**Product**
A desktop pen plotter that writes with an ordinary pen and looks like handwriting.

**Who needs it**
A hire firm lends machines to event planners and small offices for cards, letters and forms. Users are untrained, and each unit is carried, packed and restarted every few days.

**Volume**
- 2,000 a year

**Writing**
- Pen reach at least 200 x 270 mm
- Loose A4 sheets, or an open exercise book 3 mm thick; pages that rise or dip by 1 mm
- Pens 9 to 12 mm across, with force at the tip settable from 1.3 to 2.2 N
- Travel at 150 mm/s or more; pen up 4 mm between strokes within 0.15 s
- A repeated stroke lands within 0.3 mm

**Size and mass**
- Within 500 wide, 400 deep and 250 mm high at every position of travel, loose cables apart
- No more than 4 kg

**Hard use**
- It will be picked up by its upper frame: allow three times its weight
- No driven axis may push a hand with more than 80 N when stalled
- After a job, with the power off, the pen stays clear of the page
- Changing pen or page needs no tools

**Connections and surroundings**
- 12 V, 36 W from the firm's plug-in adapters
- Jobs arrive by USB or Wi-Fi
- Indoors, up to 30 °C

**Who makes it**
- A light-engineering shop that works sheet and small metal parts and assembles by hand
- Its deburring tumbler takes only small parts, and it has no brushing machine

# The design

**What the brief asks of the frame**

The pen needs only about 2 N. The hard cases are handling and squareness. At about 3.3 kg, three times the weight is 3.3 × 9.81 × 3 = 97 N, and it may all come up through one side. The depth limit of 400 mm decides the layout.

**Keeping the page still**

1. *A bridge moves over a fixed bed.* A moving bed must carry the 210 mm side of an A4 sheet and travel 200 mm, so it sweeps 410 mm, over the limit. An arm on one rail saves a motor, but 0.1 mm of play over its 54 mm wheelbase becomes about 0.55 mm at 300 mm out. A bridge on two rails, 345 mm between centres, avoids both.

2. *The bed is 1.5 mm steel sheet.* Steel lets loose magnets hold a page anywhere. A 3 mm sheet would add 322 × 303 × 1.5 mm³, or 1.15 kg, and break the 4 kg limit. Folded ends stiffen the thin sheet, their ears carry the rails, and two foam layers damp it. A 20 mm grid, engraved 0.3 mm deep, shows where the page lies; its flush white filling isn't in the model yet.

3. *Rails and beam are one 20 x 20 V-slot profile.* It is track, frame and belt channel at once. Each end has one M5 screw and two 2 mm dowels against twisting. Level slots in the ears let each rail move 0.5 mm either way to find the bridge's width. The rails are 299 mm long in a 300 mm gap; a picked shim fills the rest, so that the screw doesn't bend the ear.

**Moving without racking**

4. *Three like trucks.* Each has four acetal V wheels, 15.2 mm across, and its own motor. The upper axles are fixed; the lower ones sit in eccentrics that take out play. The lower axles are only 6 mm from the rail's face, so the eccentric's spanner hexagon is 7 mm there.

5. *Two motors drive the bridge.* Driven at one end only, 0.1 mm of wheel play would become 0.1 × 345/54 = 0.6 mm at the other. A cross shaft would need its pulleys clamped in phase. Two motors can be released and the bridge pushed onto both stops, which squares it. Without power they don't hold it, so for carrying an M5 lock screw in each side plate turns into a hole at the middle of its rail. A packing command is to bring the bridge there, but has still to be written. For writing, the screws stand eight turns out, and a nylon patch in the thread keeps each where it is left.

6. *Standing belts.* An open GT2 belt, 6 mm wide, lies in each profile's top slot and loops over the truck's pulley, so there is no return run. A 20-tooth pulley gives 40 mm a turn. A yoke and two jack screws tension each belt to 12 N.

7. *Small motors, because of the hand.* A bridge motor gives 0.22 N m / 6.37 mm = 34.5 N, so the pair stalls at 69 N. Two 0.4 N m motors would push 126 N. The bridge needs about 10 N at 2 m/s², or 5 N a belt. Each drive is rated at 24 N, and 5 N is below the belt's tension, so neither run goes slack. The carriage also needs 5 N. Its 0.4 N m motor runs at 1 A of its 1.5 A and stalls at about 42 N.

**A pen that presses softly and parks up**

8. *A crank lifts and a spring presses.* A 2 mm screw would need 1,250 rpm to lift 5 mm in 0.12 s. A crank of radius 7 mm turns 42 degrees, which is 350 degrees a second against the drive's 720. Its roller bears under the top of a window in the slide, and below it the slide floats.

9. *Force.* The spring gives 0.2 N/mm. On the page it is stretched about 6 mm, and with 0.7 N of slide weight the tip gets 1.8 N. Moving its anchor in an 8 mm slot gives 1.1 to 2.5 N. At the parked height the pull is at most about 4.5 N, or 0.032 N m at the crank, against 0.09 N m rated.

10. *Parking.* The crank stops 15 degrees past top dead centre. With the motor off, the spring turns the roller against the window's side and the pen stays up.

11. *Guide and clamp.* A 9 mm miniature rail guides the slide. The clamp's V takes pens of 8 to 14 mm under a thumb screw.

**Wires and heat**

12. *The controller hangs under the rear of the bed.* Its cover is ABS, because metal would shut in the radio. Four pillars hold the board, so it stays when the cover comes off. A hot driver chip loses 1.6 W; with a 45 K/W heat sink in 40 °C air it reaches 40 + 72 = 112 °C. Air enters by slots in the cover's floor and leaves by notches in its rim.

13. *Two looms rise through a grommet*, tied beneath it so that no pull reaches the board. One feeds the carriage, the other the bridge. The near motor's lead crosses in the beam's rear slot under a strip.

**Making**

- Bed: laser-cut, folded, drilled and painted. It is too large for the tumbler, so the edges a hand meets are chamfered 0.3 mm on a mill.
- Truck plates and pen plate: 3 mm aluminium, laser-cut, tumbled and anodised. Flat outlines need no bending tools.
- Yokes and end shims: laser-cut steel.
- Wheels, spacers, legs, crank, thumb screw and lock screws: turned from bar.
- Eccentrics: hexagon bar, turned, then milled off centre.
- Clamp: sawn from an extrusion. Profiles: sawn, drilled, tapped and reamed.
- Cover and magnet knobs: moulded; the cover's walls lean 1.5 degrees to leave the mould.
- Bought: motors, pulleys, belts, bearings, guide, driver modules, sensors, clipboard clip, magnets and fasteners.

**Assembly and service**

1. Clinch studs and standoffs into the bed and paint it; fit grommet, foam, legs and clip.
2. Build the carriage, roll it onto the loose beam and set its eccentrics from below.
3. Build each side plate, roll it onto its rail, set its eccentrics and start its lock screw, eight turns short of home.
4. Lay the beam on blocks, bring in both sides and screw the beam fast.
5. Start the rails' screws, drop in the shims and press in the dowels. Run the bridge to each end and tighten there.
6. Thread, crimp and tension the belts. They touch no frame screw, so one can be replaced without losing squareness.
7. Fit looms, board, pillars and cover.

**Check against the brief**

The model still lacks some things named below, above all the part that yields in the pen lift.

- Reach: met, 231 x 298 mm, with 1 mm kept from each stop.
- Size: met. Width is 444 mm, height 202 mm, and swept depth 363 mm with the thickest pen. The carriage loom loops 120 mm or more behind the bed, so the table needs free space there.
- Mass: met. The program's estimate is 2.9 kg; adding up the pieces gives about 3.3 kg.
- Page: met. Over a 3 mm book the carriage clears the 36 mm magnet knobs by 1.4 mm. On books over 4 mm they must stand outside its way. The pen doesn't clear the knobs even when parked, nor the clip at its writing hover, so a job must steer round both.
- Uneven pages: met. With the tip clamped 10 mm above the page, 2 mm of the 12 mm stroke remains for dips.
- Pens and force: pens met, 8 to 14 mm. The force comes to 1.1 to 2.5 N without the friction of the guide's seals, which has to be measured: only 0.2 N is to spare at the low end.
- Speed and lift: met by the drives' ratings, 200 mm/s, and 5 mm in 0.12 s.
- Repeat within 0.3 mm: to be tested. A full motor step is 0.2 mm, so it relies on microsteps. The motors run open loop, and a knock loses position until the next start.
- Stalled push: met by the bridge, 69 N, and the carriage, 42 N. Missed by the pen lift: it gives 19 N at mid-stroke, but near dead centre the crank's lever shrinks, and in the last 0.2 mm of its rise it passes 80 N. Before release the lift needs a part that yields below 80 N, right up to dead centre. Its preload, its travel and its place between roller and slide have to be worked out: it must stand firm under the 4.5 N of a normal lift, yet once it yields the crank climbs on, so it must let the crank reach dead centre before 80 N. A preload of 40 N, for one, is overcome at a lever of 130 / 40 = 3.25 mm, with 7 - √(7² - 3.25²) = 0.8 mm still to rise, so that part must give way by at least 0.8 mm before 80 N.
- Lifting: to be tested. With the bridge at mid-travel two lower wheels share 97 N; 49 N at 12.5 mm bends an M5 axle to about 100 MPa. One ear sees 97 × 11.5 / (1.5 × 18²/6) = 14 MPa. Left loose, the bridge can roll to a stop. At a stop the weight hangs 117 mm to one side, and if the machine is held level by one side, one wheel takes up to (97 + 97 × 117/27) / 2 = 259 N, about 500 MPa in its axle. Such a roll can also tip the machine out of the carrier's hands, so two lock screws hold the bridge at mid-travel for carrying. If one of them takes all 97 N, 9.5 mm from its plate, its 4 mm core sees 97 × 9.5 / 6.4 = 144 MPa. Lifted with the screws out, the bridge still rolls, so the packing instructions begin with them. Untrained users may skip that, so this stays open: the bridge needs a lock that closes by itself, such as a sprung pin that a solenoid holds out while the power is on, and each job must then end at mid-travel, where the pin engages.
- Pen up with power off: met once parked. Power cut in mid-stroke leaves the pen down.
- No tools: met, with thumb screw, magnets and clip.
- USB or Wi-Fi: not shown yet. An ESP32-C3 is chosen for both, but neither it nor the USB socket is in the model, and its radio has to be tried under the steel bed.
- 12 V, 36 W: to be tested with all motors running.
- 30 °C room: to be tested; the driver chips are the hot spot.
- Volume and maker: open. 2,000 a year is about 8 a working day; the times for milling the bed's edges and for hand assembly have to be worked out, and a moulder found for the cover and knobs.
- Still open: bridge and carriage have no home switches and are pushed to their stops by hand. The hire firm must be asked whether its users can do this at every restart; if not, switches must be added. The power switch cuts the drives, but there is no emergency stop; a risk assessment must settle whether one is needed.

design.py (build123d, millimetres) builds the pieces and their assembly, and ends with product, the parts list, where each made piece names the folder of its shop programs. Its other words: bodies: what moves as one, the first standing still; joins: how the copies of a body hold; joints: a tree, each at 0 in the pose drawn; holds_by: the pair that keeps a setting, or hand, or load; stops: copies that meet at the end of a range; couples: gears, screws, belts and cables; followers: pushed along until they touch; springs: their two ends; cables: drawn only; order: each copy with the way it comes from, and how far; show: about six seconds of the product at work; planet: wheels on a carrier; in_place: wound, tied or threaded where it sits; yearly: how many are made in a year; spec: the ratings, loads, sizes and flows of such a product; drives: what moves each axis; tools: tool points with their payload. Part 1 of 3:

FILE: design.py
"""Gantry handwriting plotter: a steel bed between two rails, a bridge, a carriage and a sprung pen slide.

x runs along the side rails to the open front, y along the bridge, z up.
"""
import math

from build123d import *


# V-slot profile 20 x 20, slot 6
PROFILE, PROFILE_R, CORE_HOLE = 20, 1.5, 4.2
V_MOUTH, SLOT, LIP, SLOT_ROOM, SLOT_SHOULDER, SLOT_DEPTH = 9, 6.2, 1.8, 11, 3.4, 6.1
RAIL_Y, RAIL_Z = 172.5, 35
END_THREAD, END_THREAD_DEPTH, END_WASHER_D = 5, 15, 12
DOWEL, DOWEL_LENGTH, DOWEL_OUT, DOWEL_CORNER = 2, 8, 3, 7.5  # two ISO 2338 dowels clock each end of a profile
DOWEL_SEAT, DOWEL_SEAT_DEPTH, DOWEL_MOUTH, DOWEL_HOLE = 1.98, 6, 2.6, 2.1  # pressed into the profile, a slip fit in the plate
DOWELS_AT = [(-DOWEL_CORNER, -DOWEL_CORNER), (DOWEL_CORNER, -DOWEL_CORNER)]

# Bed
SHEET, BEND_R, BED_LENGTH = 1.5, 1.5, 300
END_SHIM, END_SHIM_H = 1, 12  # the rails' play between the ears, and the shim that then fills it
RAIL_LENGTH = BED_LENGTH - END_SHIM
BED_TOP = RAIL_Z + PROFILE / 2
BED_UNDER = BED_TOP - SHEET
BED_HALF = RAIL_Y - PROFILE / 2 - SHEET
FLANGE, EAR_DEPTH, EAR_RIM, EAR_IN, EAR_SLANT, RELIEF_DEPTH = 9, 22, 1, 147, 9, 4
EAR_R, EDGE_BREAK = 1.5, 0.3  # cut edges are broken on both faces of flanges and ears, and on top along the rails
BREAK_FROM, BREAK_ALONG = BED_HALF + SHEET + EAR_R, BED_LENGTH / 2 - 2 * BEND_R
EAR_HOLE, RAIL_FLOAT = 5.5, 0.5  # level slots let each rail move this far either way, to find the bridge's width
GRID_CORNER, GRID_PITCH, GRID_FIELDS, GRID_LINE, GRID_DEPTH = (-79, -156), 20, (11, 15), 0.3, 0.3
GROMMET_AT, GROMMET_HOLE, GROMMET_BORE, GROMMET_D = (-115, 57), 20, 14, 24
LEG_X, LEG_Y, LEG_D, PAD_D, PAD = 125, 130, 16, 14, 3  # legs and their pads
LEG = BED_UNDER - PAD
STUD, STUD_LENGTH, LEG_THREAD_DEPTH, LEG_HOLE_DEPTH = 4, 10, 11, 14
FOAM_SIZE, FOAM_R, FOAM_X, FOAM = (200, 220), 5, 38, 3  # two damping layers under the bed

# Trucks: a plate with four wheels and a motor, one on each side rail and one on the beam
PLATE, PLATE_HALF, PLATE_LOW, PLATE_R = 3, 34, 23, 6
AXLE_X, AXLE_Y, AXLE_HOLE, M5_HOLE = 27, 16, 5.1, 5.3
WHEEL_D, WHEEL_W, TREAD, WHEEL_SEAT, WHEEL_RIB_D = 15.2, 8.8, 5.9, 9.92, 8.8  # the eccentrics press the flanks into the rails' V
ROLLING_R = 6.75
BEARING_BORE, BEARING_D, BEARING_W, RACE_D, RACE_PLAY = 5, 10, 4, 7.3, 0.02  # MR105ZZ
SHIM_D, SHIM = 7, 1
SPACER, SPACER_D, SPACER_NOSE_D = 8, 8, 6.8
WIDE_SPACER_D, FLOAT_HOLE = 10, 7  # in the front plate the lower axles follow their eccentrics freely
HEX, SPIGOT_D, SPIGOT, THROW, SPIGOT_HOLE = 10, 7.9, 2.5, 0.8, 8.1  # eccentric spacers
HEX_SHOULDER, SPANNER = 2, 7  # the full hexagon stays beside the rail; under the rail it is cut down for a small spanner
TRACK = SPACER + BEARING_W + SHIM / 2  # from a plate to the middle of its rail
WASHER, LOCKNUT = 1, 6.2

# NEMA 17 face: 42.3 square, M3 on 31, pilot 22, shaft 5 with a flat
MOTOR, MOTOR_CORNER, MOTOR_HOLES, MOTOR_THREAD, PILOT, PILOT_H, SHAFT, SHAFT_FLAT = 42.3, 4, 31, 4.5, 22, 2, 5, 2
BRIDGE_MOTOR, CARRIAGE_MOTOR, LIFT_MOTOR, MOTOR_SHAFT, LIFT_SHAFT, MOTOR_CAP = 34, 40, 23, 22, 12, 8
MOTOR_UP, PILOT_HOLE, M3_HOLE, SUNK_HEAD = 30, 22.3, 3.4, 6.72
SOCKET, SOCKET_BACK, PLUG, PLUG_IN, PLUG_GRIP = (16, 5.5, 7), 5, (13.8, 7.5, 4.5), 4, 0.04  # JST PH, six ways at 2.0

# GT2 belt, 6 wide, on pulleys of 20 teeth
PITCH, TEETH, BELT_W, BELT_BACK, BELT_TOOTH, TOOTH_R = 2, 20, 6, 0.63, 0.75, 0.55
PULLEY_R, PULLEY_D, PULLEY_HUB, PULLEY_FACE, PULLEY_RIM = 6.11, 16, 7.5, 7, 1.5
PULLEY_AT = PLATE + TRACK - PULLEY_HUB - PULLEY_FACE / 2
BELT_TOP = AXLE_Y - WHEEL_D / 2 - 0.03  # the belt's back, above the middle of its rail
BELT_MID = BELT_TOP - (BELT_BACK + BELT_TOOTH) / 2
EAR_WINDOW, PLATE_WINDOW, BELT_TAIL = (7, 2.2), (6.4, 2.2), 2
FERRULE = (8, 2.8, 9)  # crimped over four teeth at each end of a belt
YOKE, YOKE_SIZE, YOKE_SLOT = 2, (21, 6.2), (6.6, 1.8)  # the tensioner at one end of each belt
JACK_SPAN, JACK_LENGTH, JACK_HOLE = 14, 12, 3.2
SIDE_TAKE_UP, BEAM_TAKE_UP = 3, 2  # from the end wall to the yoke; the jack screws have 5 more

# Bridge
BRIDGE_X, BEAM_BACK, BEAM_UP = -78, 6, 74
BEAM_X, BEAM_Z = BRIDGE_X - BEAM_BACK, RAIL_Z + BEAM_UP
BEAM_LENGTH = 2 * (RAIL_Y + TRACK)
POST_FRONT, POST_REAR, POST_TOP_REAR, POST_TOP = 25, 23, 18, BEAM_UP + 12.5
LEAD_BACK, LEAD_NOTCH, LEAD_IN_SLOT, SLOT_COVER = 9.5, 4, 6.3, 320  # the lead's way along the beam, and its cover
LOOM, LOOM_PITCH, LEAD, FLAT_LEAD, SENSOR_LEAD = 6.5, 6.6, 2.4, 1.4, 1.6
TIE_W, TIE, TIE_HOLE, TIE_TAIL = 2.5, 1, 3.2, 12
TIE_SPAN = LOOM + TIE
BRIDGE_TIE, CARRIAGE_TIE = (15, 78), (14, 72)
LOCK_SHANK, LOCK_RELIEF, LOCK_HEAD, LOCK_HOLE = 16, 1, 20, 5.5  # the screws that hold the bridge at mid-travel for carrying
LOCK_OUT = 6.4  # for writing they stand eight turns out, their tips free in the rails' outer slots

# Carriage; heights count from the middle of the beam, depths from the front plate's face
CARRIAGE_Y, NECK_HALF, LIFT_UP, TAB_HALF = 116, 22, 63, 6
FACE_X = BEAM_X + TRACK + PLATE
GUIDE_W, GUIDE_H, GUIDE_LENGTH, GUIDE_PITCH, GUIDE_SINK, GUIDE_UP = 9, 6.5, 60, 20, 3.5, 19  # MGN9C
BLOCK_W, BLOCK_H, BLOCK_STEEL, BLOCK_CAP, BLOCK_SEAL, BLOCK_HOLES, BLOCK_UP = 20, 10, 19, 4, 1, (15, 10), 32
BLOCK_THREAD, BLOCK_WASHER = 3, 0.5  # the block's threads are M3 x 3; the washers keep the screws off their floor
CRANK_D, CRANK_W, CRANK_AT, CRANK_R = 20, 8, 1, 7  # crank and roller
CRANK_PARK = 105  # from the level: 15 past dead centre, so that with the motor off the pen spring turns the roller against its stop
PARK_GAP = 0.1  # the motor sets the roller down this short of the stop, which is the side of the slide's window
ROLLER_BORE, ROLLER_D, ROLLER_W, ROLLER_SHIM_D = 3, 7, 3, 4
ROLLER_SIDE, ROLLER_RISE = CRANK_R * math.cos(math.radians(CRANK_PARK)), CRANK_R * math.sin(math.radians(CRANK_PARK))
STROKE, FLOAT, HOVER = 12, 13, 5
HOME_UP, RANGE_AT, SENSOR_HOLES, SENSOR_FOOT = 79.5, (19, 0), 12, 3.5  # the two sensors
SENSOR_BODY, SENSOR_PLUG = (7, 10, 6.5), (8, 8, 4.5)

# Pen slide
SLIDE_HALF, SLIDE_CHEEK, SLIDE_LOW, SLIDE_TOP = 12.5, 14, -9, 81.5
ANCHOR, ANCHOR_SLOT, ANCHOR_EAR = (-18, 17), 8, 5
VANE, VANE_UP = (7, 17, 2), 77.5
CLAMP_W, CLAMP_H, CLAMP_UP, CLAMP_FOOT, CLAMP_SCREWS, CLAMP_THREAD = 22, 18, 1, 9, 15, 5.8
PEN_ROOM, V_APEX, CLAMP_WALL, CLAMP_NOSE, CLAMP_NOSE_W = 14.4, 2.4, 2.2, 26, 10
PEN_D, PEN_TIP_Z, PEN_POINT, PEN_GRIP, PEN_BARREL, PEN_PLUG = 10, 58, 8, 59, 57, 7
PEN_OUT = V_APEX + PEN_D / 2 * math.sqrt(2)
PEN_X = FACE_X + BLOCK_H + PLATE + PEN_OUT
THUMB_THREAD, THUMB_SHANK, THUMB_D, THUMB_HEAD = 5, 20, 10, 6
SPRING_D, SPRING_WIRE, SPRING_OUT, SPRING_COILS, SPRING_FREE = 4, 0.4, 17.3, 24, 14.5  # 0.2 N a mm
PEG_HEX, PEG_NUT, PEG_SLEEVE_D, PEG_SLEEVE, PEG_D, PEG_LENGTH = 8, 5, 7, 12.5, 5, 22
PEG_THREAD, PEG_HOLE, PEG_GROOVE_D, PEG_GROOVE = 8.6, 10.5, 3, 1.3  # the spring post's thread and groove

# What holds the page. The carriage passes over the magnets on a book to 4 thick; on a thicker one they are set outside its way.
PAGE_X, PAGE_Y, PAGE_W, PAGE_H, BOOK = -56, -101, 190, 250, 3
KNOB_D, KNOB_SKIRT, KNOB_NECK, KNOB_BALL, KNOB_H = 29, 9, 7, 11, 36
MAGNET_D, MAGNET_H = 25, 4
MAGNETS_AT = [(-41, -86), (115, -98)]
CLIP_X, CLIP_Y, CLIP_LENGTH, CLIP_BARREL, CLIP_AXIS, CLIP_SHEET, CLIP_BASE = 42, 153, 86, 8, 6, 0.6, (94, 11)
CLIP_RIVETS, RIVET_D, RIVET_HOLE, RIVET_HEAD_D, RIVET_BULB_D = 60, 3.2, 3.3, 6.5, 4.6  # ISO 15977 blind rivets, set from below
BAIL_W, BAIL_REACH, BAIL_WIRE, BAIL_LIFT, CLIP_PAD, CLIP_PAD_LEG = 93, 16, 2, (16, 3), 5, 13

# Controller and its cover, under the rear of the bed
BOARD, BOARD_AT, BOARD_HOLES, STANDOFF, STANDOFF_D = (124, 70, 1.6), (-109.5, -23), (112, 56), 10, 4.2
BOARD_FACE = BED_TOP - STANDOFF - BOARD[2]
PILLAR, PILLAR_HEX, PILLAR_STUD, PILLAR_THREAD = 20, 5.5, 6, 8
DRIVER, DRIVER_LEGS, DRIVER_ROWS, DRIVER_CHIP, DRIVER_CHIP_Y = (15.2, 20.3, 1.6), 2.5, 12.7, (5, 5, 0.9), 1.5  # A4988 module
DRIVERS_AT = [(-30 + 18 * k, 12) for k in range(4)]
SINK, SINK_BASE, SINK_FIN, SINK_FINS = (9, 9, 12), 2, 1, 4
JACK_AT, USB_AT, XH_PITCH, SWITCH_TABS = 22, -38, 2.5, 7
SOCKETS = {"carriage motor": (53, 8), "lift motor": (53, -8), "near motor": (44, 22), "far motor": (44, 7),
           "range sensor": (44, -8), "home sensor": (36.5, 22), "switch": (42, -24)}
COVER, COVER_AT, COVER_WALL, COVER_R, DRAFT = (80, 180, 37), (-108.5, 0), 2, 6, 1.5
LEAN = math.radians(DRAFT)
BOSS_D, BOSS_BORE, COLLAR, COLLAR_BORE, COLLAR_MOUTH = 9.6, 6.4, 2.5, 6.6, 7.6
VENT, VENT_PITCH, VENTS, VENT_Y = (36, 2.5), 7, 9, -25
OUTLET, OUTLET_PITCH, FRONT_OUTLETS, END_OUTLETS = (4.5, 2.5, 14), 10, 14, 6  # notches in the rim: wide there, wide at the foot, deep; their sides lean 4 degrees
PORT_Z, JACK_PORT, USB_PORT, SWITCH_PORT, SWITCH_AT = 27.5, 12, (15, 14), (19.2, 12.9), (66, 22)

ON_FLOOR = (Align.CENTER, Align.CENTER, Align.MIN)
HANGING = (Align.CENTER, Align.CENTER, Align.MAX)


def turned(points):
    """A solid of revolution about z through (radius, z) points."""
    with BuildPart() as part:
        with BuildSketch(Plane.XZ):
            Polygon(*points, align=None)
        revolve(axis=Axis.Z)
    return part.part


def ring(bore, outside, width):
    with BuildPart() as part:
        with BuildSketch():
            Circle(outside / 2)
            Circle(bore / 2, mode=Mode.SUBTRACT)
        extrude(amount=width)
    return part.part


def corners(sketch, *points):
    """The vertices of a sketch at these points."""
    return [v for v in sketch.vertices() if any(math.dist((v.X, v.Y), p) < 1e-3 for p in points)]


def mirrored(half):
    """An outline that is symmetric about the y axis, from its right half."""
    return [*half, *[(-x, y) for x, y in reversed(half)]]


# Frame

def profile_outline():
    """The corners of the V-slot section as (x, y, radius), anticlockwise."""
    face = PROFILE / 2
    slot = [(V_MOUTH / 2, face), (SLOT / 2, face - (V_MOUTH - SLOT) / 2), (SLOT / 2, face - LIP), (SLOT_ROOM / 2, face - LIP),
            (SLOT_ROOM / 2, face - SLOT_SHOULDER), (SLOT_ROOM / 2 - SLOT_DEPTH + SLOT_SHOULDER, face - SLOT_DEPTH)]
    side = [(face, face, PROFILE_R), *[(x, y, 0) for x, y in mirrored(slot)]]
    return [(c * x - s * y, s * x + c * y, r) for c, s in ((1, 0), (0, 1), (-1, 0), (0, -1)) for x, y, r in side]


def profile_sketch():
    with BuildSketch() as section:
        Polygon(*[p[:2] for p in profile_outline()], align=None)
        fillet(corners(section, *[p[:2] for p in profile_outline() if p[2]]), PROFILE_R)
        Circle(CORE_HOLE / 2, mode=Mode.SUBTRACT)
    return section.sketch


def v_slot_bar(length):
    """Profile along x; each end is tapped M5 and reamed for two dowels in its lower corners."""
    section = Plane.YZ * profile_sketch()
    with BuildPart() as bar:
        extrude(section, length / 2, both=True)
        with Locations(Plane.YZ.offset(length / 2), Plane.ZY.offset(length / 2)):
            Hole(END_THREAD / 2, END_THREAD_DEPTH)
        for way in (1, -1):
            with Locations(Plane((way * length / 2, 0, 0), x_dir=(0, way, 0), z_dir=(way, 0, 0))), Locations(*DOWELS_AT):
                CounterSinkHole(DOWEL_SEAT / 2, DOWEL_MOUTH / 2, DOWEL_SEAT_DEPTH, 90)
    return bar.part


def make_side_rail():
    """Drilled right through at mid-length for a lock screw, so that one rail serves either side."""
    blank = v_slot_bar(RAIL_LENGTH)
    with BuildPart() as rail:
        add(blank)
        Cylinder(LOCK_HOLE / 2, PROFILE, rotation=(90, 0, 0), mode=Mode.SUBTRACT)
    return rail.part


def make_beam():
    return v_slot_bar(BEAM_LENGTH)


def belt_way(window, jacked):
    """The belt's window in an end wall, about the profile's axis; beside it, the holes that guide a tensioner's jack screws."""
    with BuildSketch() as way, Locations((0, BELT_MID)):
        RectangleRounded(*window, 0.4)
        if jacked:
            with GridLocations(JACK_SPAN, 0, 2, 1):
                Circle(JACK_HOLE / 2)
    return way.sketch


def flange_sketch(jacked):
    """One end flange below its bend, with the ears that carry the rails; y = 0 is the bed's top."""
    root, outer, ear_top, way = -SHEET - BEND_R, RAIL_Y + PROFILE / 2 + EAR_RIM, BED_HALF + SHEET, belt_way(EAR_WINDOW, jacked)
    low = [(EAR_IN - EAR_SLANT, -FLANGE), (EAR_IN, -EAR_DEPTH), (outer, -EAR_DEPTH), (outer, EAR_RIM), (ear_top, EAR_RIM)]
    relief = [(ear_top, -RELIEF_DEPTH), (BED_HALF, -RELIEF_DEPTH)]
    with BuildSketch() as flange:
        Polygon(*mirrored([*low, *relief, (BED_HALF, root)]), align=None)
        fillet(corners(flange, *mirrored(low[:2])), 4)
        fillet(corners(flange, *mirrored(low[2:])), EAR_R)
        fillet(corners(flange, *mirrored(relief)), 0.6)
        with Locations((-RAIL_Y, -PROFILE / 2), (RAIL_Y, -PROFILE / 2)):
            SlotCenterToCenter(2 * RAIL_FLOAT, EAR_HOLE, mode=Mode.SUBTRACT)
            add(way, mode=Mode.SUBTRACT)
            with Locations(*DOWELS_AT):
                SlotCenterToCenter(2 * RAIL_FLOAT, DOWEL_HOLE, mode=Mode.SUBTRACT)
    return flange.sketch


def end_flange(jacked):
    """Its edge is chamfered from the top of one ear round to the other; the root and the narrow reliefs beside it stay square."""
    outline = flange_sketch(jacked)
    with BuildPart() as flange:
        extrude(outline, SHEET)
        chamfer([edge for face in flange.faces().filter_by(Axis.Z) for edge in face.outer_wire().edges()], EDGE_BREAK)
        with BuildSketch():
            add(outline)
            Rectangle(2 * BREAK_FROM, 2 * (RELIEF_DEPTH + SHEET), mode=Mode.INTERSECT)
        extrude(amount=SHEET)
    return flange.part


def end_shim_sketch():
    with BuildSketch() as shim:
        RectangleRounded(PROFILE, END_SHIM_H, 1)
        with Locations((0, -END_SHIM_H / 2)):
            SlotCenterToCenter(END_SHIM_H, EAR_HOLE, rotation=90, mode=Mode.SUBTRACT)
    return shim.sketch


def make_end_shim():
    """Dropped over a rail's front screw. It is picked from 0.4 to 1.5 thick to fill the gap, so that the screw doesn't bend the ear."""
    outline = end_shim_sketch()
    with BuildPart() as shim:
        extrude(outline, END_SHIM)
    return shim.part


LEGS_AT = [(x, y) for x in (-LEG_X, LEG_X) for y in (-LEG_Y, LEG_Y)]
STANDOFFS_AT = [(BOARD_AT[0] + i * BOARD_HOLES[1] / 2, BOARD_AT[1] + j * BOARD_HOLES[0] / 2) for i in (-1, 1) for j in (-1, 1)]
CLIP_HOLES_AT = [(CLIP_X + i * CLIP_RIVETS / 2, CLIP_Y) for i in (-1, 1)]
BED_HOLES = [(GROMMET_AT, GROMMET_HOLE), *[(p, RIVET_HOLE) for p in CLIP_HOLES_AT]]
CLINCH_HOLES = [*[(p, STUD) for p in LEGS_AT], *[(p, STANDOFF_D) for p in STANDOFFS_AT]]  # drilled, to +0.08


def grid_lines():
    """The scale by which the page is laid, as pairs of end points. Its border is two lines wide."""
    (x0, y0), (nx, ny) = GRID_CORNER, GRID_FIELDS
    x1, y1 = x0 + nx * GRID_PITCH, y0 + ny * GRID_PITCH
    xs = [x0 - GRID_LINE, *[x0 + i * GRID_PITCH for i in range(nx + 1)], x1 + GRID_LINE]
    ys = [y0 - GRID_LINE, *[y0 + j * GRID_PITCH for j in range(ny + 1)], y1 + GRID_LINE]
    return [((x, ys[0]), (x, ys[-1])) for x in xs] + [((xs[0], y), (xs[-1], y)) for y in ys]


def make_bed():
    """Steel sheet, top at z = 0, folded down at front and rear."""
    front, rear, root = end_flange(False), end_flange(True), SHEET + BEND_R
    with BuildPart() as bed:
        with BuildSketch(Plane.XZ) as section:
            Rectangle(BED_LENGTH + 2 * SHEET, 4 * root, align=(Align.CENTER, Align.MAX))
            fillet(section.vertices().group_by(Axis.Y)[-1], root)
            with Locations((0, -SHEET - 3 * root)):
                RectangleRounded(BED_LENGTH, 6 * root, BEND_R, mode=Mode.SUBTRACT)
            with Locations((0, -root)):
                Rectangle(2 * BED_LENGTH, 4 * root, align=(Align.CENTER, Align.MAX), mode=Mode.SUBTRACT)
        extrude(amount=BED_HALF, both=True)
        for x, flange in ((BED_LENGTH / 2, front), (-BED_LENGTH / 2 - SHEET, rear)):
            with Locations(Plane.YZ.offset(x)):
                add(flange)
        with BuildSketch(Plane.YZ), Locations((-BED_HALF, 0), (BED_HALF, 0)):
            RegularPolygon(EDGE_BREAK, 4)
        extrude(amount=BREAK_ALONG, both=True, mode=Mode.SUBTRACT)
        for place, d in BED_HOLES + CLINCH_HOLES:
            with Locations(place):
                Hole(d / 2, 2 * SHEET)
        with BuildSketch():
            for (x0, y0), (x1, y1) in grid_lines():
                with Locations(((x0 + x1) / 2, (y0 + y1) / 2)):
                    Rectangle(x1 - x0 + GRID_LINE, y1 - y0 + GRID_LINE)
        extrude(amount=-GRID_DEPTH, mode=Mode.SUBTRACT)
    return bed.part


def make_leg():
    with BuildPart() as leg:
        Cylinder(LEG_D / 2, LEG, align=ON_FLOOR)
        chamfer(leg.edges().filter_by(GeomType.CIRCLE), 0.5)
        with Locations((0, 0, LEG)):
            CounterSinkHole(STUD / 2, STUD / 2 + 0.5, LEG_THREAD_DEPTH, 90)
            Hole(1.65, LEG_HOLE_DEPTH)
    return leg.part


def make_foam():
    with BuildPart() as foam:
        with BuildSketch():
            RectangleRounded(*FOAM_SIZE, FOAM_R)
        extrude(amount=FOAM)
    return foam.part


def make_grommet():
    hole, bore, rim = GROMMET_HOLE / 2, GROMMET_BORE / 2, GROMMET_D / 2
    return turned([(bore, 1), (bore + 1, 2), (rim - 1, 2), (rim, 1), (rim, 0), (hole, 0), (hole, -SHEET), (rim, -SHEET),
                   (rim, -SHEET - 1), (rim - 1, -SHEET - 2), (bore + 1, -SHEET - 2), (bore, -SHEET - 1)])


# Trucks. On a plate, x runs along the rail and y up, from the middle of the rail.

def truck_sketch(upper, radius, lower_hole=SPIGOT_HOLE):
    """A plate round the four axles, with the outline that rises above them."""
    lower = [(-PLATE_HALF, PLATE_LOW), (-PLATE_HALF, -PLATE_LOW), (PLATE_HALF, -PLATE_LOW), (PLATE_HALF, PLATE_LOW)]
    with BuildSketch() as plate:
        Polygon(*lower, *upper, align=None)
        fillet(corners(plate, *lower), PLATE_R)
        fillet(corners(plate, *upper), radius)
        with Locations((-AXLE_X, AXLE_Y), (AXLE_X, AXLE_Y)):
            Circle(M5_HOLE / 2, mode=Mode.SUBTRACT)
        with Locations((THROW - AXLE_X, -AXLE_Y), (AXLE_X - THROW, -AXLE_Y)):
            Circle(lower_hole / 2, mode=Mode.SUBTRACT)
    return plate.sketch


def motor_seat():
    with BuildSketch() as seat:
        Circle(PILOT_HOLE / 2)
        with GridLocations(MOTOR_HOLES, MOTOR_HOLES, 2, 2):
            Circle(M3_HOLE / 2)
    return seat.sketch


def side_plate_sketch():
    step, waist = PLATE_LOW + 6, MOTOR_UP + NECK_HALF
    blank = truck_sketch([(POST_FRONT, step), (POST_FRONT, POST_TOP), (-POST_TOP_REAR, POST_TOP),
                          (-POST_TOP_REAR, waist + 10), (-POST_REAR, waist), (-POST_REAR, step)], 2)
    seat, way = motor_seat(), belt_way(PLATE_WINDOW, True)
    with BuildSketch() as plate:
        add(blank)
        with Locations((0, MOTOR_UP)):
            add(seat, mode=Mode.SUBTRACT)
        with Locations((-BEAM_BACK, BEAM_UP)):
            Circle(M5_HOLE / 2, mode=Mode.SUBTRACT)
            add(way, mode=Mode.SUBTRACT)
            with Locations((-LEAD_BACK - LEAD_NOTCH / 2, 0)):
                SlotCenterToCenter(LEAD_NOTCH, LEAD_NOTCH, mode=Mode.SUBTRACT)
        with Locations(BRIDGE_TIE), GridLocations(TIE_SPAN, 0, 2, 1):
            Circle(TIE_HOLE / 2, mode=Mode.SUBTRACT)
    return plate.sketch


BEAM_DOWELS_AT = [(x - BEAM_BACK, y + BEAM_UP) for x, y in DOWELS_AT]


def make_side_plate():
    outline = side_plate_sketch()
    with BuildPart() as plate:
        extrude(outline, PLATE)
        Hole(THUMB_THREAD / 2)
        with Locations(*BEAM_DOWELS_AT):
            Hole(DOWEL_HOLE / 2)
    return plate.part


def rear_plate_sketch():
    step, top, (tab_x, tab_y) = PLATE_LOW + 6, MOTOR_UP + NECK_HALF, CARRIAGE_TIE
    blank = truck_sketch([(NECK_HALF, step), (NECK_HALF, tab_y + 9), (tab_x - TAB_HALF, tab_y + 9), (tab_x - TAB_HALF, top),
                          (-NECK_HALF, top), (-NECK_HALF, step)], 3)
    seat = motor_seat()
    with BuildSketch() as plate:
        add(blank)
        with Locations((0, MOTOR_UP)):
            add(seat, mode=Mode.SUBTRACT)
        with Locations(CARRIAGE_TIE), GridLocations(0, TIE_SPAN, 1, 2):
            Circle(TIE_HOLE / 2, mode=Mode.SUBTRACT)
    return plate.sketch


def make_rear_plate():
    """The motor's screws are countersunk: the lift motor's back lies 2 in front of them."""
    outline = rear_plate_sketch()
    with BuildPart() as plate:
        extrude(outline, PLATE)
        with Locations((0, MOTOR_UP, PLATE)), GridLocations(MOTOR_HOLES, MOTOR_HOLES, 2, 2):
            CounterSinkHole(M3_HOLE / 2, SUNK_HEAD / 2, PLATE, 90)
    return plate.part


GUIDE_HOLES_AT = [(0, GUIDE_UP + i * GUIDE_PITCH) for i in (-1, 0, 1)]
SENSOR_HOLES_AT = [(-SENSOR_HOLES / 2, HOME_UP), (SENSOR_HOLES / 2, HOME_UP),
                   (RANGE_AT[0], RANGE_AT[1] - SENSOR_HOLES / 2), (RANGE_AT[0], RANGE_AT[1] + SENSOR_HOLES / 2)]


def front_plate_sketch():
    step, top = PLATE_LOW + 6, LIFT_UP + NECK_HALF
    blank = truck_sketch([(NECK_HALF, step), (NECK_HALF, top), (-NECK_HALF, top), (-NECK_HALF, step)], 3, FLOAT_HOLE)
    seat = motor_seat()
    with BuildSketch() as plate:
        add(blank)
        with Locations((0, LIFT_UP)):
            add(seat, mode=Mode.SUBTRACT)
    return plate.sketch


def make_front_plate():
    outline = front_plate_sketch()
    with BuildPart() as plate:
        extrude(outline, PLATE)
        with Locations(*GUIDE_HOLES_AT):
            Hole(3 / 2)
        with Locations(*SENSOR_HOLES_AT):
            Hole(2 / 2)
    return plate.part


def make_wheel():
    """Mini V wheel: a rib between the seats of two bearings."""
    half, seat, flank = WHEEL_W / 2, WHEEL_SEAT / 2, (WHEEL_W - TREAD) / 2
    side = [(WHEEL_RIB_D / 2, SHIM / 2), (seat, SHIM / 2), (seat, half - 0.3), (seat + 0.3, half),
            (WHEEL_D / 2 - flank, half), (WHEEL_D / 2, TREAD / 2)]
    return turned([*side, *[(r, -z) for r, z in reversed(side)]])


def nosed_spacer(d):
    """Its nose, a cone of 45 degrees, bears on the bearing's inner ring only."""
    r, nose, bore = d / 2, SPACER_NOSE_D / 2, AXLE_HOLE / 2
    return turned([(bore, 0), (r, 0), (r, SPACER - r + nose), (nose, SPACER), (bore + 0.2, SPACER), (bore, SPACER - 0.2)])


def make_spacer():
    return nosed_spacer(SPACER_D)


def make_wide_spacer():
    return nosed_spacer(WIDE_SPACER_D)


def make_eccentric():
    """A spanner on the small hexagon moves the lower axle toward the rail; the axle bolt then clamps it. Each axle has one."""
    with BuildPart() as eccentric:
        with BuildSketch():
            RegularPolygon(HEX / 2, 6, major_radius=False)
        extrude(amount=HEX_SHOULDER)
        with BuildSketch(), Locations((THROW, 0)):
            RegularPolygon(SPANNER / 2, 6, major_radius=False, rotation=30)
        extrude(amount=SPACER - SHIM)
        Cylinder(SPIGOT_D / 2, SPIGOT, align=HANGING)
        chamfer(eccentric.edges().group_by(Axis.Z)[0], 0.3)
        with Locations((THROW, 0)):
            Hole(AXLE_HOLE / 2)
    return eccentric.part


def make_wheel_bearing_inner():
    return ring(BEARING_BORE, RACE_D, BEARING_W)


def make_wheel_bearing_outer():
    return ring(RACE_D + RACE_PLAY, BEARING_D, BEARING_W)


def make_shim():
    return ring(BEARING_BORE + 0.05, SHIM_D, SHIM)


# Motors: the face lies at z = 0, the shaft points to +z, the plug to +y.

def motor_case(length):
    with BuildPart() as case:
        for z, thick, corner in ((0, MOTOR_CAP, MOTOR_CORNER), (MOTOR_CAP, length - 2 * MOTOR_CAP, MOTOR_CORNER + 1.5),
                                 (length - MOTOR_CAP, MOTOR_CAP, MOTOR_CORNER)):
            with BuildSketch(Plane.XY.offset(-z)) as section:
                Rectangle(MOTOR, MOTOR)
                chamfer(section.vertices(), corner)
            extrude(amount=-thick)
        chamfer(case.edges().group_by(Axis.Z)[0], 0.6)
        Cylinder(PILOT / 2, PILOT_H, align=ON_FLOOR)
        Hole(SHAFT / 2 + 0.05)
        with GridLocations(MOTOR_HOLES, MOTOR_HOLES, 2, 2):
            Hole(3 / 2, MOTOR_THREAD)
        with Locations(Plane.YX.offset(length)):
            Hole(4.5, 1.5)
            with GridLocations(MOTOR_HOLES, MOTOR_HOLES, 2, 2):
                Hole(3, 2.2)
                with Locations((0, 0, -2.2)):
                    Cone(2.7, 1.9, 1.8, align=ON_FLOOR)
    return case.part


def motor_rotor(length, shaft):
    with BuildPart() as rotor:
        with Locations((0, 0, shaft)):
            Cylinder(SHAFT / 2, shaft + length - 1.5, align=HANGING)
        chamfer(rotor.edges().filter_by(GeomType.CIRCLE), 0.3)
        with Locations((0, SHAFT_FLAT, PILOT_H + 1)):
            Box(SHAFT, SHAFT, shaft, align=(Align.CENTER, Align.MIN, Align.MIN), mode=Mode.SUBTRACT)
    return rotor.part


def make_bridge_motor_case():
    return motor_case(BRIDGE_MOTOR)


def make_bridge_motor_rotor():
    return motor_rotor(BRIDGE_MOTOR, MOTOR_SHAFT)


def make_carriage_motor_case():
    return motor_case(CARRIAGE_MOTOR)


def make_carriage_motor_rotor():
    return motor_rotor(CARRIAGE_MOTOR, MOTOR_SHAFT)


def make_lift_motor_case():
    return motor_case(LIFT_MOTOR)


def make_lift_motor_rotor():
    return motor_rotor(LIFT_MOTOR, LIFT_SHAFT)


def keyed_plug(size):
    """A plug that stands on y = 0, with a key rib on one side."""
    with BuildPart() as plug:
        Box(*size, align=(Align.CENTER, Align.MIN, Align.CENTER))
        with Locations((0, 0, size[2] / 2)):
            Box(3, size[1], 0.6, align=(Align.CENTER, Align.MIN, Align.MIN))
    return plug.part


def plug_room(size):
    """The hollow of a socket, a little narrower than its plug."""
    return keyed_plug((size[0] - PLUG_GRIP, *size[1:]))


def make_motor_plug():
    return keyed_plug(PLUG)


def make_motor_socket():
    plug = plug_room(PLUG)
    with BuildPart() as socket:
        Box(*SOCKET, align=(Align.CENTER, Align.MIN, Align.CENTER))
        with Locations((0, SOCKET[1] - PLUG_IN)):
            add(plug, mode=Mode.SUBTRACT)
    return socket.part


def make_pulley():
    with BuildPart() as pulley:
        Cylinder(PULLEY_D / 2, PULLEY_HUB, align=ON_FLOOR)
        with BuildSketch(Plane.XY.offset(PULLEY_HUB)):
            Circle(PULLEY_R)
            with PolarLocations(PULLEY_R - BELT_TOOTH + TOOTH_R, TEETH):
                Circle(TOOTH_R + 0.05, mode=Mode.SUBTRACT)
        extrude(amount=PULLEY_FACE)
        with Locations((0, 0, PULLEY_HUB + PULLEY_FACE)):
            Cylinder(PULLEY_D / 2, PULLEY_RIM, align=ON_FLOOR)
        Hole(SHAFT / 2)
        for way in ((0, 1, 0), (1, 0, 0)):
            with Locations(Plane((0, 0, PULLEY_HUB / 2), z_dir=way)):
                Cylinder(3 / 2, PULLEY_D, align=ON_FLOOR, mode=Mode.SUBTRACT)
    return pulley.part


# Each truck has one open belt. It is drawn as its run in the slot and the loop that travels with the pulley

def belt_section(start, end):
    """Teeth down, from x = start to end; a gap between two teeth lies at each."""
    land = BELT_TOP - BELT_BACK
    tooth = [(-0.65, land), (-0.35, land - BELT_TOOTH), (0.35, land - BELT_TOOTH), (0.65, land)]
    teeth = [(start + (i + 0.5) * PITCH + x, y) for i in range(round((end - start) / PITCH)) for x, y in tooth]
    with BuildSketch() as section:
        Polygon((start, land), *teeth, (end, land), (end, BELT_TOP), (start, BELT_TOP), align=None)
    return section.sketch


def belt_run(span):
    """Straight and level through both end walls; its fixed ferrule begins at x = 0, the other at -span. The tails are trimmed after crimping."""
    section = belt_section(-span - FERRULE[0] - BELT_TAIL, FERRULE[0] + BELT_TAIL)
    with BuildPart() as belt:
        extrude(section, BELT_W / 2, both=True)
    return belt.part


def make_side_belt():
    return belt_run(BED_LENGTH + 2 * SHEET + SIDE_TAKE_UP + YOKE)


def make_beam_belt():
    return belt_run(BEAM_LENGTH + 2 * PLATE + BEAM_TAKE_UP + YOKE)


def make_belt_ferrule():
    """As crimped: its ribs fill the gaps between the belt's teeth. Its end bears on an end wall or a yoke."""
    section = belt_section(0, FERRULE[0])
    with BuildPart() as ferrule:
        with Locations((0, BELT_MID)):
            Box(*FERRULE, align=(Align.MIN, Align.CENTER, Align.CENTER))
        fillet(ferrule.edges().filter_by(Axis.X), 0.7)
        extrude(section, BELT_W / 2, both=True, mode=Mode.SUBTRACT)
    return ferrule.part


def yoke_sketch():
    with BuildSketch() as yoke:
        RectangleRounded(*YOKE_SIZE, 2)
        RectangleRounded(*YOKE_SLOT, 0.4, mode=Mode.SUBTRACT)
    return yoke.sketch


def make_belt_yoke():
    """Two jack screws pass the end wall, stand on the profile's end and push the yoke and the ferrule out: half a turn from just taut gives 12 N."""
    outline = yoke_sketch()
    with BuildPart() as yoke:
        extrude(outline, YOKE)
        with GridLocations(JACK_SPAN, 0, 2, 1):
            Hole(3 / 2)
    return yoke.part


def make_belt_loop():
    """Under one upper wheel, over the pulley and under the other."""
    wheel_r, rise = AXLE_Y - BELT_TOP + BELT_BACK, MOTOR_UP - AXLE_Y
    apart = math.hypot(AXLE_X, rise)
    slope = math.atan2(rise, AXLE_X) + math.asin((PULLEY_R + wheel_r) / apart)
    out, down = Vector(math.sin(slope), math.cos(slope)), Vector(math.cos(slope), -math.sin(slope))
    pulley, wheel, wrap = Vector(0, MOTOR_UP), Vector(AXLE_X, AXLE_Y), math.degrees(slope)
    straight = math.sqrt(apart ** 2 - (PULLEY_R + wheel_r) ** 2)
    tooth_r, step = PULLEY_R - BELT_TOOTH + TOOTH_R, 360 / TEETH
    with BuildPart() as belt:
        with BuildSketch():
            with BuildLine():
                for lift in (0, BELT_BACK):
                    CenterArc(pulley, PULLEY_R + lift, 90, -wrap)
                    Line(pulley + out * (PULLEY_R + lift), wheel - out * (wheel_r - lift))
                    CenterArc(wheel, wheel_r - lift, 270, -wrap)
                Line((0, MOTOR_UP + PULLEY_R), (0, MOTOR_UP + PULLEY_R + BELT_BACK))
                Line((AXLE_X, BELT_TOP - BELT_BACK), (AXLE_X, BELT_TOP))
            make_face()
            with Locations(pulley), PolarLocations(tooth_r, int(wrap / step) + 1, 90 - int(wrap / step) * step, (int(wrap / step) + 1) * step):
                Circle(TOOTH_R)
            with Locations(*[pulley + out * tooth_r + down * PITCH * i for i in range(1, int(straight / PITCH) + 1)]):
                Circle(TOOTH_R)
            mirror(about=Plane.YZ)
            Rectangle(4 * AXLE_X, 2 * BELT_TOP + 0.04, mode=Mode.SUBTRACT)
        extrude(amount=BELT_W / 2, both=True)
    return belt.part


# Pen lift

def make_guide_rail():
    with BuildPart() as rail:
        Box(GUIDE_W, GUIDE_LENGTH, GUIDE_H, align=ON_FLOOR)
        with Locations((-GUIDE_W / 2, 0, 4.5), (GUIDE_W / 2, 0, 4.5)):
            Cylinder(0.8, GUIDE_LENGTH, rotation=(90, 0, 0), mode=Mode.SUBTRACT)
        with Locations((0, 0, GUIDE_H)), GridLocations(0, GUIDE_PITCH, 1, len(GUIDE_HOLES_AT)):
            CounterBoreHole(3.5 / 2, 6 / 2, GUIDE_SINK)
    return rail.part


def saddle(width, length, top):
    """A length of the guide block, astride its rail."""
    with BuildPart() as part:
        with Locations((0, 0, 2)):
            Box(width, length, top - 2, align=ON_FLOOR)
        Box(GUIDE_W + 0.1, length, GUIDE_H + 0.05, align=ON_FLOOR, mode=Mode.SUBTRACT)
        with Locations((-GUIDE_W / 2, 0, 4.5), (GUIDE_W / 2, 0, 4.5)):
            Cylinder(0.75, length, rotation=(90, 0, 0))
    return part.part


def make_guide_block():
    steel = saddle(BLOCK_W, BLOCK_STEEL, BLOCK_H)
    with BuildPart() as block:
        add(steel)
        with Locations((0, 0, BLOCK_H)), GridLocations(*BLOCK_HOLES, 2, 2):
            Hole(3 / 2, BLOCK_THREAD)
    return block.part


def make_guide_end_cap():
    return saddle(BLOCK_W - 0.4, BLOCK_CAP, BLOCK_H - 0.3)


def make_guide_seal():
    return saddle(BLOCK_W - 0.8, BLOCK_SEAL, BLOCK_H - 0.5)


def make_crank():
    """A disc on the lift motor's shaft; the set screw bears on the flat, opposite the roller's screw."""
    with BuildPart() as crank:
        Cylinder(CRANK_D / 2, CRANK_W, align=ON_FLOOR)
        chamfer(crank.edges().filter_by(GeomType.CIRCLE).group_by(Axis.Z)[-1], 0.5)
        with Locations((0, 0, CRANK_W)):
            CounterSinkHole(SHAFT / 2, SHAFT / 2 + 0.3, CRANK_W, 90)
            with Locations((0, -CRANK_R)):
                Hole(ROLLER_BORE / 2)
        with Locations(Plane((0, 0, CRANK_W / 2), z_dir=(0, 1, 0))):
            Cylinder(3 / 2, CRANK_D, align=ON_FLOOR, mode=Mode.SUBTRACT)
    return crank.part


def make_roller_shim():
    return ring(ROLLER_BORE + 0.05, ROLLER_SHIM_D, SHIM)


def make_roller_inner():
    return ring(ROLLER_BORE, 4.3, ROLLER_W)


def make_roller_outer():
    return ring(4.4, ROLLER_D, ROLLER_W)


# The roller lifts the slide by the window's upper edge; below it the window leaves the pen free to float on the page.
# The window's left side is the stop on which the crank parks, so that the pen stays up without current.
WINDOW = (CRANK_R - ROLLER_SIDE + ROLLER_D + PARK_GAP + 0.5, ROLLER_D + FLOAT)
WINDOW_AT, WINDOW_R = (ROLLER_SIDE - ROLLER_D / 2 - PARK_GAP + WINDOW[0] / 2, LIFT_UP + ROLLER_RISE - FLOAT / 2), 2.2
BLOCK_HOLES_AT = [(i * BLOCK_HOLES[0] / 2, BLOCK_UP + j * BLOCK_HOLES[1] / 2) for i in (-1, 1) for j in (-1, 1)]
CLAMP_HOLES_AT = [(i * CLAMP_SCREWS / 2, CLAMP_UP) for i in (-1, 1)]


def pen_plate_sketch():
    (ear_x, ear_y), reach = ANCHOR, ANCHOR_SLOT / 2 + ANCHOR_EAR
    with BuildSketch() as plate:
        Polygon((-SLIDE_HALF, SLIDE_LOW), (SLIDE_HALF, SLIDE_LOW), (SLIDE_HALF, BLOCK_UP + 10), (SLIDE_CHEEK, BLOCK_UP + 18),
                (SLIDE_CHEEK, SLIDE_TOP), (-SLIDE_HALF, SLIDE_TOP), (-SLIDE_HALF, ear_y + reach), (ear_x - ANCHOR_EAR, ear_y + reach),
                (ear_x - ANCHOR_EAR, ear_y - reach), (-SLIDE_HALF, ear_y - reach), align=None)
        fillet(plate.vertices(), 3)
        with Locations(*BLOCK_HOLES_AT, *CLAMP_HOLES_AT):
            Circle(M3_HOLE / 2, mode=Mode.SUBTRACT)
        with Locations(ANCHOR):
            SlotCenterToCenter(ANCHOR_SLOT, M3_HOLE, rotation=90, mode=Mode.SUBTRACT)
    return plate.sketch


def make_pen_plate():
    """The spring's anchor screw is set in its slot for 1.1 to 2.5 N at the tip, the slide's weight included; 1.8 N as drawn."""
    outline = pen_plate_sketch()
    with BuildPart() as plate:
        extrude(outline, PLATE)
        with BuildSketch(), Locations(WINDOW_AT):
            RectangleRounded(*WINDOW, WINDOW_R)
        extrude(amount=PLATE, mode=Mode.SUBTRACT)
        with Locations((0, VANE_UP)):
            Hole(3 / 2)
    return plate.part


def vane_sketch():
    with BuildSketch() as vane:
        with Locations((0, VANE[1] / 2 - 3.7)):
            RectangleRounded(VANE[0] + 0.4, VANE[1], 1.5)
        Circle(3.2 / 2, mode=Mode.SUBTRACT)
    return vane.sketch


def make_vane():
    """White, so that the home sensor sees it when the pen is up."""
    outline = vane_sketch()
    with BuildPart() as vane:
        extrude(outline, VANE[2])
    return vane.part


def clamp_sketch():
    """The clamp's section, back on y = 0: pens of 8 to 14 lie in a V."""
    centre, flank = V_APEX + PEN_ROOM / math.sqrt(2), PEN_ROOM / 2 / math.sqrt(2)
    with BuildSketch() as section:
        Rectangle(CLAMP_W, CLAMP_FOOT, align=(Align.CENTER, Align.MIN))
        Rectangle(CLAMP_NOSE_W, CLAMP_NOSE, align=(Align.CENTER, Align.MIN))
        with Locations((0, centre)):
            Circle(PEN_ROOM / 2 + CLAMP_WALL)
        fillet(section.vertices(), 0.8)
        with Locations((0, centre)):
            Circle(PEN_ROOM / 2, mode=Mode.SUBTRACT)
        Polygon((0, V_APEX), (flank, V_APEX + flank), (0, centre), (-flank, V_APEX + flank), align=None, mode=Mode.SUBTRACT)
        fillet(corners(section, (0, V_APEX)), 1)
    return section.sketch


def make_pen_clamp():
    section = clamp_sketch()
    with BuildPart() as clamp:
        extrude(section, CLAMP_H / 2, both=True)
        with Locations(Plane((0, CLAMP_NOSE, 0), z_dir=(0, 1, 0))):
            Hole(THUMB_THREAD / 2, CLAMP_NOSE / 2)
        with Locations(Plane.XZ), GridLocations(CLAMP_SCREWS, 0, 2, 1):
            Hole(3 / 2, CLAMP_THREAD)
            Hole(2.5 / 2, CLAMP_THREAD + 1.2)
    return clamp.part


def hand_screw(shank, relief, grip):
    """M5, the tip at z = 0; the head is knurled."""
    r, neck, head, top = THUMB_THREAD / 2, THUMB_THREAD / 2 - 0.6, THUMB_D / 2, shank + grip
    return turned([(0, 0), (neck, 0), (r, 0.6), (r, shank - relief), (neck, shank - relief), (neck, shank),
                   (head - 0.5, shank), (head, shank + 0.5), (head, top), (0, top)])


def make_thumb_screw():
    return hand_screw(THUMB_SHANK, 2, THUMB_HEAD)


def make_lock_screw():
    """Turned home, its head bears on the side plate and its tip stands in the rail's hole. A nylon patch keeps it where it is left."""
    return hand_screw(LOCK_SHANK, LOCK_RELIEF, LOCK_HEAD)


def make_spring_post():
    """The nut of one lower axle, drawn out to a post with a groove for the spring's hook."""
    with BuildPart() as post:
        with BuildSketch():
            RegularPolygon(PEG_HEX / 2, 6, major_radius=False)
        extrude(amount=PEG_NUT)
        Cylinder(PEG_SLEEVE_D / 2, PEG_SLEEVE, align=ON_FLOOR)
        Cylinder(PEG_D / 2, PEG_LENGTH, align=ON_FLOOR)
        chamfer(post.edges().group_by(Axis.Z)[-1], 0.5)
        with BuildSketch(Plane.XY.offset(SPRING_OUT - WASHER)):
            Circle(PEG_D)
            Circle(PEG_GROOVE_D / 2, mode=Mode.SUBTRACT)
        extrude(amount=PEG_GROOVE / 2, both=True, mode=Mode.SUBTRACT)
        with Locations(Plane.YX):
            CounterSinkHole(5 / 2, 5.6 / 2, PEG_THREAD, 90)
            Hole(4.2 / 2, PEG_HOLE)
    return post.part


# The spring's lower hook lies in the post's groove, its upper one between the anchor screw's nut and head. Only its coils are drawn
SPRING_LOW, SPRING_HIGH = Vector(-AXLE_X, -AXLE_Y, SPRING_OUT), Vector(*ANCHOR, SPRING_OUT)
SPRING_WAY = (SPRING_HIGH - SPRING_LOW).normalized()
SPRING_LENGTH = round((SPRING_HIGH - SPRING_LOW).length - PEG_D / 2 - 3 / 2, 1)


def make_pen_spring():
    return ring(SPRING_D - 2 * SPRING_WIRE, SPRING_D, SPRING_LENGTH)


def make_pen_point():
    return turned([(0, 0), (0.4, 0.1), (1.2, 3), (3, PEN_POINT), (0, PEN_POINT)])


def make_pen_grip():
    return turned([(0, 0), (3.2, 0), (PEN_D / 2, 6), (PEN_D / 2, PEN_GRIP), (3.6, PEN_GRIP), (3.6, 6), (0, 4)])


def make_pen_barrel():
    return ring(7.2, PEN_D, PEN_BARREL)


def make_pen_plug():
    return turned([(0, 0), (4.2, 0), (4.2, PEN_PLUG - 1.5), (3, PEN_PLUG), (0, PEN_PLUG)])


def make_sensor_plug():
    return keyed_plug(SENSOR_PLUG)


def make_home_sensor():
    """Reflective: it looks along +z at the vane. Its socket opens to +y."""
    plug = plug_room(SENSOR_PLUG)
    with BuildPart() as sensor:
        with BuildSketch():
            SlotCenterToCenter(SENSOR_HOLES, 5)
        extrude(amount=SENSOR_FOOT)
        with Locations((0, -2.5)):
            Box(*SENSOR_BODY, align=(Align.CENTER, Align.MIN, Align.MIN))
        with Locations((0, 3)):
            Box(SENSOR_PLUG[0] + 2, SENSOR_BODY[1] - 5.5, SENSOR_BODY[2], align=(Align.CENTER, Align.MIN, Align.MIN))
        with Locations((0, SENSOR_BODY[1] - 5, SENSOR_BODY[2] / 2 - 0.3)):
            add(plug, mode=Mode.SUBTRACT)
        with GridLocations(SENSOR_HOLES, 0, 2, 1):
            Hole(2.2 / 2)
        with Locations((0, 3, SENSOR_BODY[2])), GridLocations(3, 0, 2, 1):
            Hole(1, 0.4)
    return sensor.part


def make_range_sensor():
    """Laser time-of-flight module: it looks down along -y at the page. Its socket opens to +y."""
    plug = plug_room(SENSOR_PLUG)
    with BuildPart() as sensor:
        with BuildSketch():
            SlotCenterToCenter(SENSOR_HOLES, 5, rotation=90)
        extrude(amount=SENSOR_FOOT)
        Box(SENSOR_PLUG[0] + 2, SENSOR_BODY[0], 13, align=ON_FLOOR)
        with Locations((0, 1, 9.4)):
            add(plug, mode=Mode.SUBTRACT)
        with GridLocations(0, SENSOR_HOLES, 1, 2):
            Hole(2.2 / 2)
        with Locations(Plane((0, -SENSOR_BODY[0] / 2, 9.4), x_dir=(1, 0, 0), z_dir=(0, -1, 0))), GridLocations(3.5, 0, 2, 1):
            Hole(1.2, 0.6)
    return sensor.part


# What holds the page

def knob_room():
    """The hollow of the knob: the magnet's seat, and a core that runs up into the ball."""
    seat, ledge, top = MAGNET_D / 2 + 0.05, MAGNET_H + 0.2, KNOB_H - 2.6
    bends = [(seat, ledge), (seat - 0.8, KNOB_SKIRT), (seat - 3, KNOB_SKIRT + 1.8), (1.3, top)]
    with BuildPart() as room:
        with BuildSketch(Plane.XZ) as section:
            Polygon((0, 0), (seat + 0.3, 0), (seat, 0.3), bends[0], (seat - 0.7, ledge), *bends[1:3], (4.5, KNOB_SKIRT + 3.6),
                    (1.6, KNOB_SKIRT + 7.5), bends[3], (0, top), align=None)
            fillet(corners(section, bends[0]), 0.5)
            fillet(corners(section, *bends[1:]), 1)
        revolve(axis=Axis.Z)
    return room.part


def make_magnet_knob():
    r, ball, neck, room = KNOB_D / 2, KNOB_BALL / 2, KNOB_NECK / 2, knob_room()
    throat = (ball * math.sin(math.radians(45)), KNOB_H - ball - ball * math.cos(math.radians(45)))
    with BuildPart() as knob:
        with BuildSketch(Plane.XZ):
            with BuildLine():
                Polyline((0, KNOB_H), (0, 0), (r, 0), (r, KNOB_SKIRT - 1))
                ThreePointArc((r, KNOB_SKIRT - 1), (r - 2.5, KNOB_SKIRT + 2.7), (7, KNOB_SKIRT + 5.3))
                Spline((7, KNOB_SKIRT + 5.3), (neck + 0.8, KNOB_SKIRT + 8.5), (neck, KNOB_SKIRT + 14.5), throat, tangents=((-1, 0.3), (1, 1)))
                ThreePointArc(throat, (ball, KNOB_H - ball), (0, KNOB_H))
            make_face()
        revolve(axis=Axis.Z)
        add(room, mode=Mode.SUBTRACT)
    return knob.part


def make_magnet():
    with BuildPart() as magnet:
        Cylinder(MAGNET_D / 2, MAGNET_H, align=ON_FLOOR)
        chamfer(magnet.edges().filter_by(GeomType.CIRCLE), 0.15)
    return magnet.part

def make_clip_housing():
    """Clipboard clip: a hollow barrel along x, which holds the torsion spring, on a base with two plain holes."""
    with BuildPart() as housing:
        with BuildSketch(), Locations((0, (CLIP_BASE[1] - CLIP_BARREL) / 2)):
            RectangleRounded(*CLIP_BASE, 2)
        extrude(amount=CLIP_SHEET)
        for wall, mode in ((0, Mode.ADD), (CLIP_SHEET, Mode.SUBTRACT)):
            with BuildSketch(Plane.YZ):
                with Locations((0, wall)):
                    Rectangle(CLIP_BARREL - 2 * wall, CLIP_AXIS - wall, align=(Align.CENTER, Align.MIN))
                with Locations((0, CLIP_AXIS)):
                    Circle(CLIP_BARREL / 2 - wall)
            extrude(amount=CLIP_LENGTH / 2 - wall, both=True, mode=mode)
        with Locations(Plane.YZ.offset(CLIP_LENGTH / 2)), Locations((0, CLIP_AXIS)):
            Hole(BAIL_WIRE / 2 + 0.05)
        with Locations(Plane.YX), GridLocations(0, CLIP_RIVETS, 1, 2):
            Hole(RIVET_HOLE / 2, CLIP_SHEET)
    return housing.part


def make_clip_rivet():
    """As set: the head under the bed at z = 0, the bulb inside the clip's barrel."""
    r, head, bulb, grip = RIVET_D / 2, RIVET_HEAD_D / 2, RIVET_BULB_D / 2, SHEET + CLIP_SHEET
    return turned([(0.9, -1), (r, -1), (head, -0.3), (head, 0), (r, 0), (r, grip), (bulb, grip), (bulb, grip + 1.2), (r, grip + 2.4),
                   (0, grip + 2.4), (0, grip), (0.9, grip)])


def make_clip_bail():
    """Wire, hinged on the x axis and reaching to -y; its middle is raised for a finger."""
    half, (width, rise) = BAIL_W / 2, BAIL_LIFT
    side = [(5, 0, 0), (half, 0, 0), (half, -BAIL_REACH, 0), (width / 2 + 2 * rise, -BAIL_REACH, 0), (width / 2, -BAIL_REACH, rise)]
    with BuildPart() as bail:
        with BuildLine() as wire:
            FilletPolyline(*side, *[(-x, y, z) for x, y, z in reversed(side)], radius=2.2)
        with BuildSketch(Plane.YZ.offset(5)):
            Circle(BAIL_WIRE / 2)
        sweep(path=wire.line)
    return bail.part


def make_clip_pad():
    """A corner piece on the bail; the wire's corner lies at the origin."""
    half = CLIP_PAD / 2
    with BuildPart() as pad:
        with BuildSketch() as outline:
            Polygon((-half, -half), (CLIP_PAD_LEG, -half), (CLIP_PAD_LEG, half), (half, half), (half, CLIP_PAD_LEG), (-half, CLIP_PAD_LEG), align=None)
            fillet(corners(outline, (-half, -half)), 3)
        extrude(amount=BAIL_WIRE, both=True)
        with BuildLine() as wire:
            FilletPolyline((CLIP_PAD_LEG + 1, 0), (0, 0), (0, CLIP_PAD_LEG + 1), radius=2.2)
        with BuildSketch(Plane.YZ.offset(CLIP_PAD_LEG + 1)):
            Circle(BAIL_WIRE / 2)
        sweep(path=wire.line, mode=Mode.SUBTRACT)
    return pad.part


def make_notebook():
    """Open, one half on the bed, the other hanging over its front edge to the table."""
    hanging = [(PAGE_W + 32, 0), (PAGE_W + 80, -13), (PAGE_W + 125, -26), (2 * PAGE_W + 4, -BED_TOP)]
    under = [(BED_LENGTH / 2 - PAGE_X, 0), *hanging]
    upper = [(PAGE_W, BOOK), (PAGE_W + 12, BOOK + 2.5), *[(x + 1, z + BOOK) for x, z in hanging]]
    with BuildPart() as book:
        with BuildSketch(Plane.XZ):
            with BuildLine():
                Polyline(under[0], (0, 0), (0, BOOK), upper[0])
                Spline(*upper)
                Line(upper[-1], under[-1])
                Spline(*under)
            make_face()
        extrude(amount=PAGE_H, dir=(0, 1, 0))
    return book.part


# Controller

def make_board():
    with BuildPart() as board:
        with BuildSketch():
            RectangleRounded(*BOARD[:2], 3)
            with GridLocations(*BOARD_HOLES, 2, 2):
                Circle(3.2 / 2, mode=Mode.SUBTRACT)
        extrude(amount=BOARD[2])
    return board.part


def make_stepper_driver():
    """Soldered to the board by its two rows of pins; the chip and the current trimmer face away from the board."""
    with BuildPart() as driver:
        with GridLocations(DRIVER_ROWS, 0, 2, 1):
            Box(DRIVER[0] - DRIVER_ROWS, DRIVER[1], DRIVER_LEGS, align=ON_FLOOR)
        with Locations((0, 0, DRIVER_LEGS)):
            Box(*DRIVER, align=ON_FLOOR)
        with Locations((0, 0, DRIVER_LEGS + DRIVER[2])):
            with Locations((0, DRIVER_CHIP_Y)):
                Box(*DRIVER_CHIP, align=ON_FLOOR)
            with Locations((2, -7.5)):
                Cylinder(1.5, 1.5, align=ON_FLOOR)
    return driver.part


def make_heat_sink():
    with BuildPart() as sink:
        Box(*SINK[:2], SINK_BASE, align=ON_FLOOR)
        with GridLocations((SINK[0] - SINK_FIN) / (SINK_FINS - 1), 0, SINK_FINS, 1):
            Box(SINK_FIN, *SINK[1:], align=ON_FLOOR)
    return sink.part


def make_board_pillar():
    """Male and female M3: its stud screws the board to a standoff, and a screw of the cover goes into its other end."""
    with BuildPart() as pillar:
        with BuildSketch():
            RegularPolygon(PILLAR_HEX / 2, 6, major_radius=False)
        extrude(amount=PILLAR)
        Cylinder(3 / 2, PILLAR_STUD, align=HANGING)
        chamfer(pillar.edges().group_by(Axis.Z)[0], 0.35)
        with Locations((0, 0, PILLAR)):
            Hole(3 / 2, PILLAR_THREAD)
    return pillar.part


def cover_shell(inset):
    """The cover's drafted outside (0) or the room within it (the wall); the rim lies at z = 0."""
    with BuildPart() as shell:
        with BuildSketch():
            RectangleRounded(COVER[0] - 2 * inset, COVER[1] - 2 * inset, COVER_R - inset)
        extrude(amount=COVER[2] - inset, dir=(0, 0, -1), taper=DRAFT)
        fillet(shell.edges().group_by(Axis.Z)[0], 3 - inset)
    return shell.part


def cover_ports():
    """Windows in the rear wall for the supply jack, the USB socket and the switch, in the y-z plane."""
    with BuildSketch() as ports:
        with Locations((BOARD_AT[1] - COVER_AT[1], PORT_Z - BED_UNDER)):
            with Locations((JACK_AT, 0)):
                Circle(JACK_PORT / 2)
            with Locations((USB_AT, 0)):
                RectangleRounded(*USB_PORT, 1.5)
        with Locations((SWITCH_AT[0] - COVER_AT[1], SWITCH_AT[1] - BED_UNDER)):
            Rectangle(*SWITCH_PORT)
    return ports.sketch


def cover_outlets():
    """Notches in the rim of the front wall and of both ends: the air that enters under the heat sinks leaves here, just below the bed."""
    mouth, foot, depth = OUTLET
    walls = ((Plane.YZ.offset(COVER[0] / 2), FRONT_OUTLETS), (Plane.XZ.offset(COVER[1] / 2), END_OUTLETS),
             (Plane.XZ.offset(-COVER[1] / 2), END_OUTLETS))
    with BuildPart() as outlets:
        for wall, count in walls:
            with BuildSketch(wall), GridLocations(OUTLET_PITCH, 0, count, 1):
                Polygon(*mirrored([(foot / 2, -depth), (mouth / 2, 0)]), align=None)
            extrude(amount=2 * COVER_WALL, both=True)
    return outlets.part


POSTS_AT = [(x - COVER_AT[0], y - COVER_AT[1]) for x, y in STANDOFFS_AT]
POST_H = COVER[2] + BOARD_FACE - PILLAR - BED_UNDER
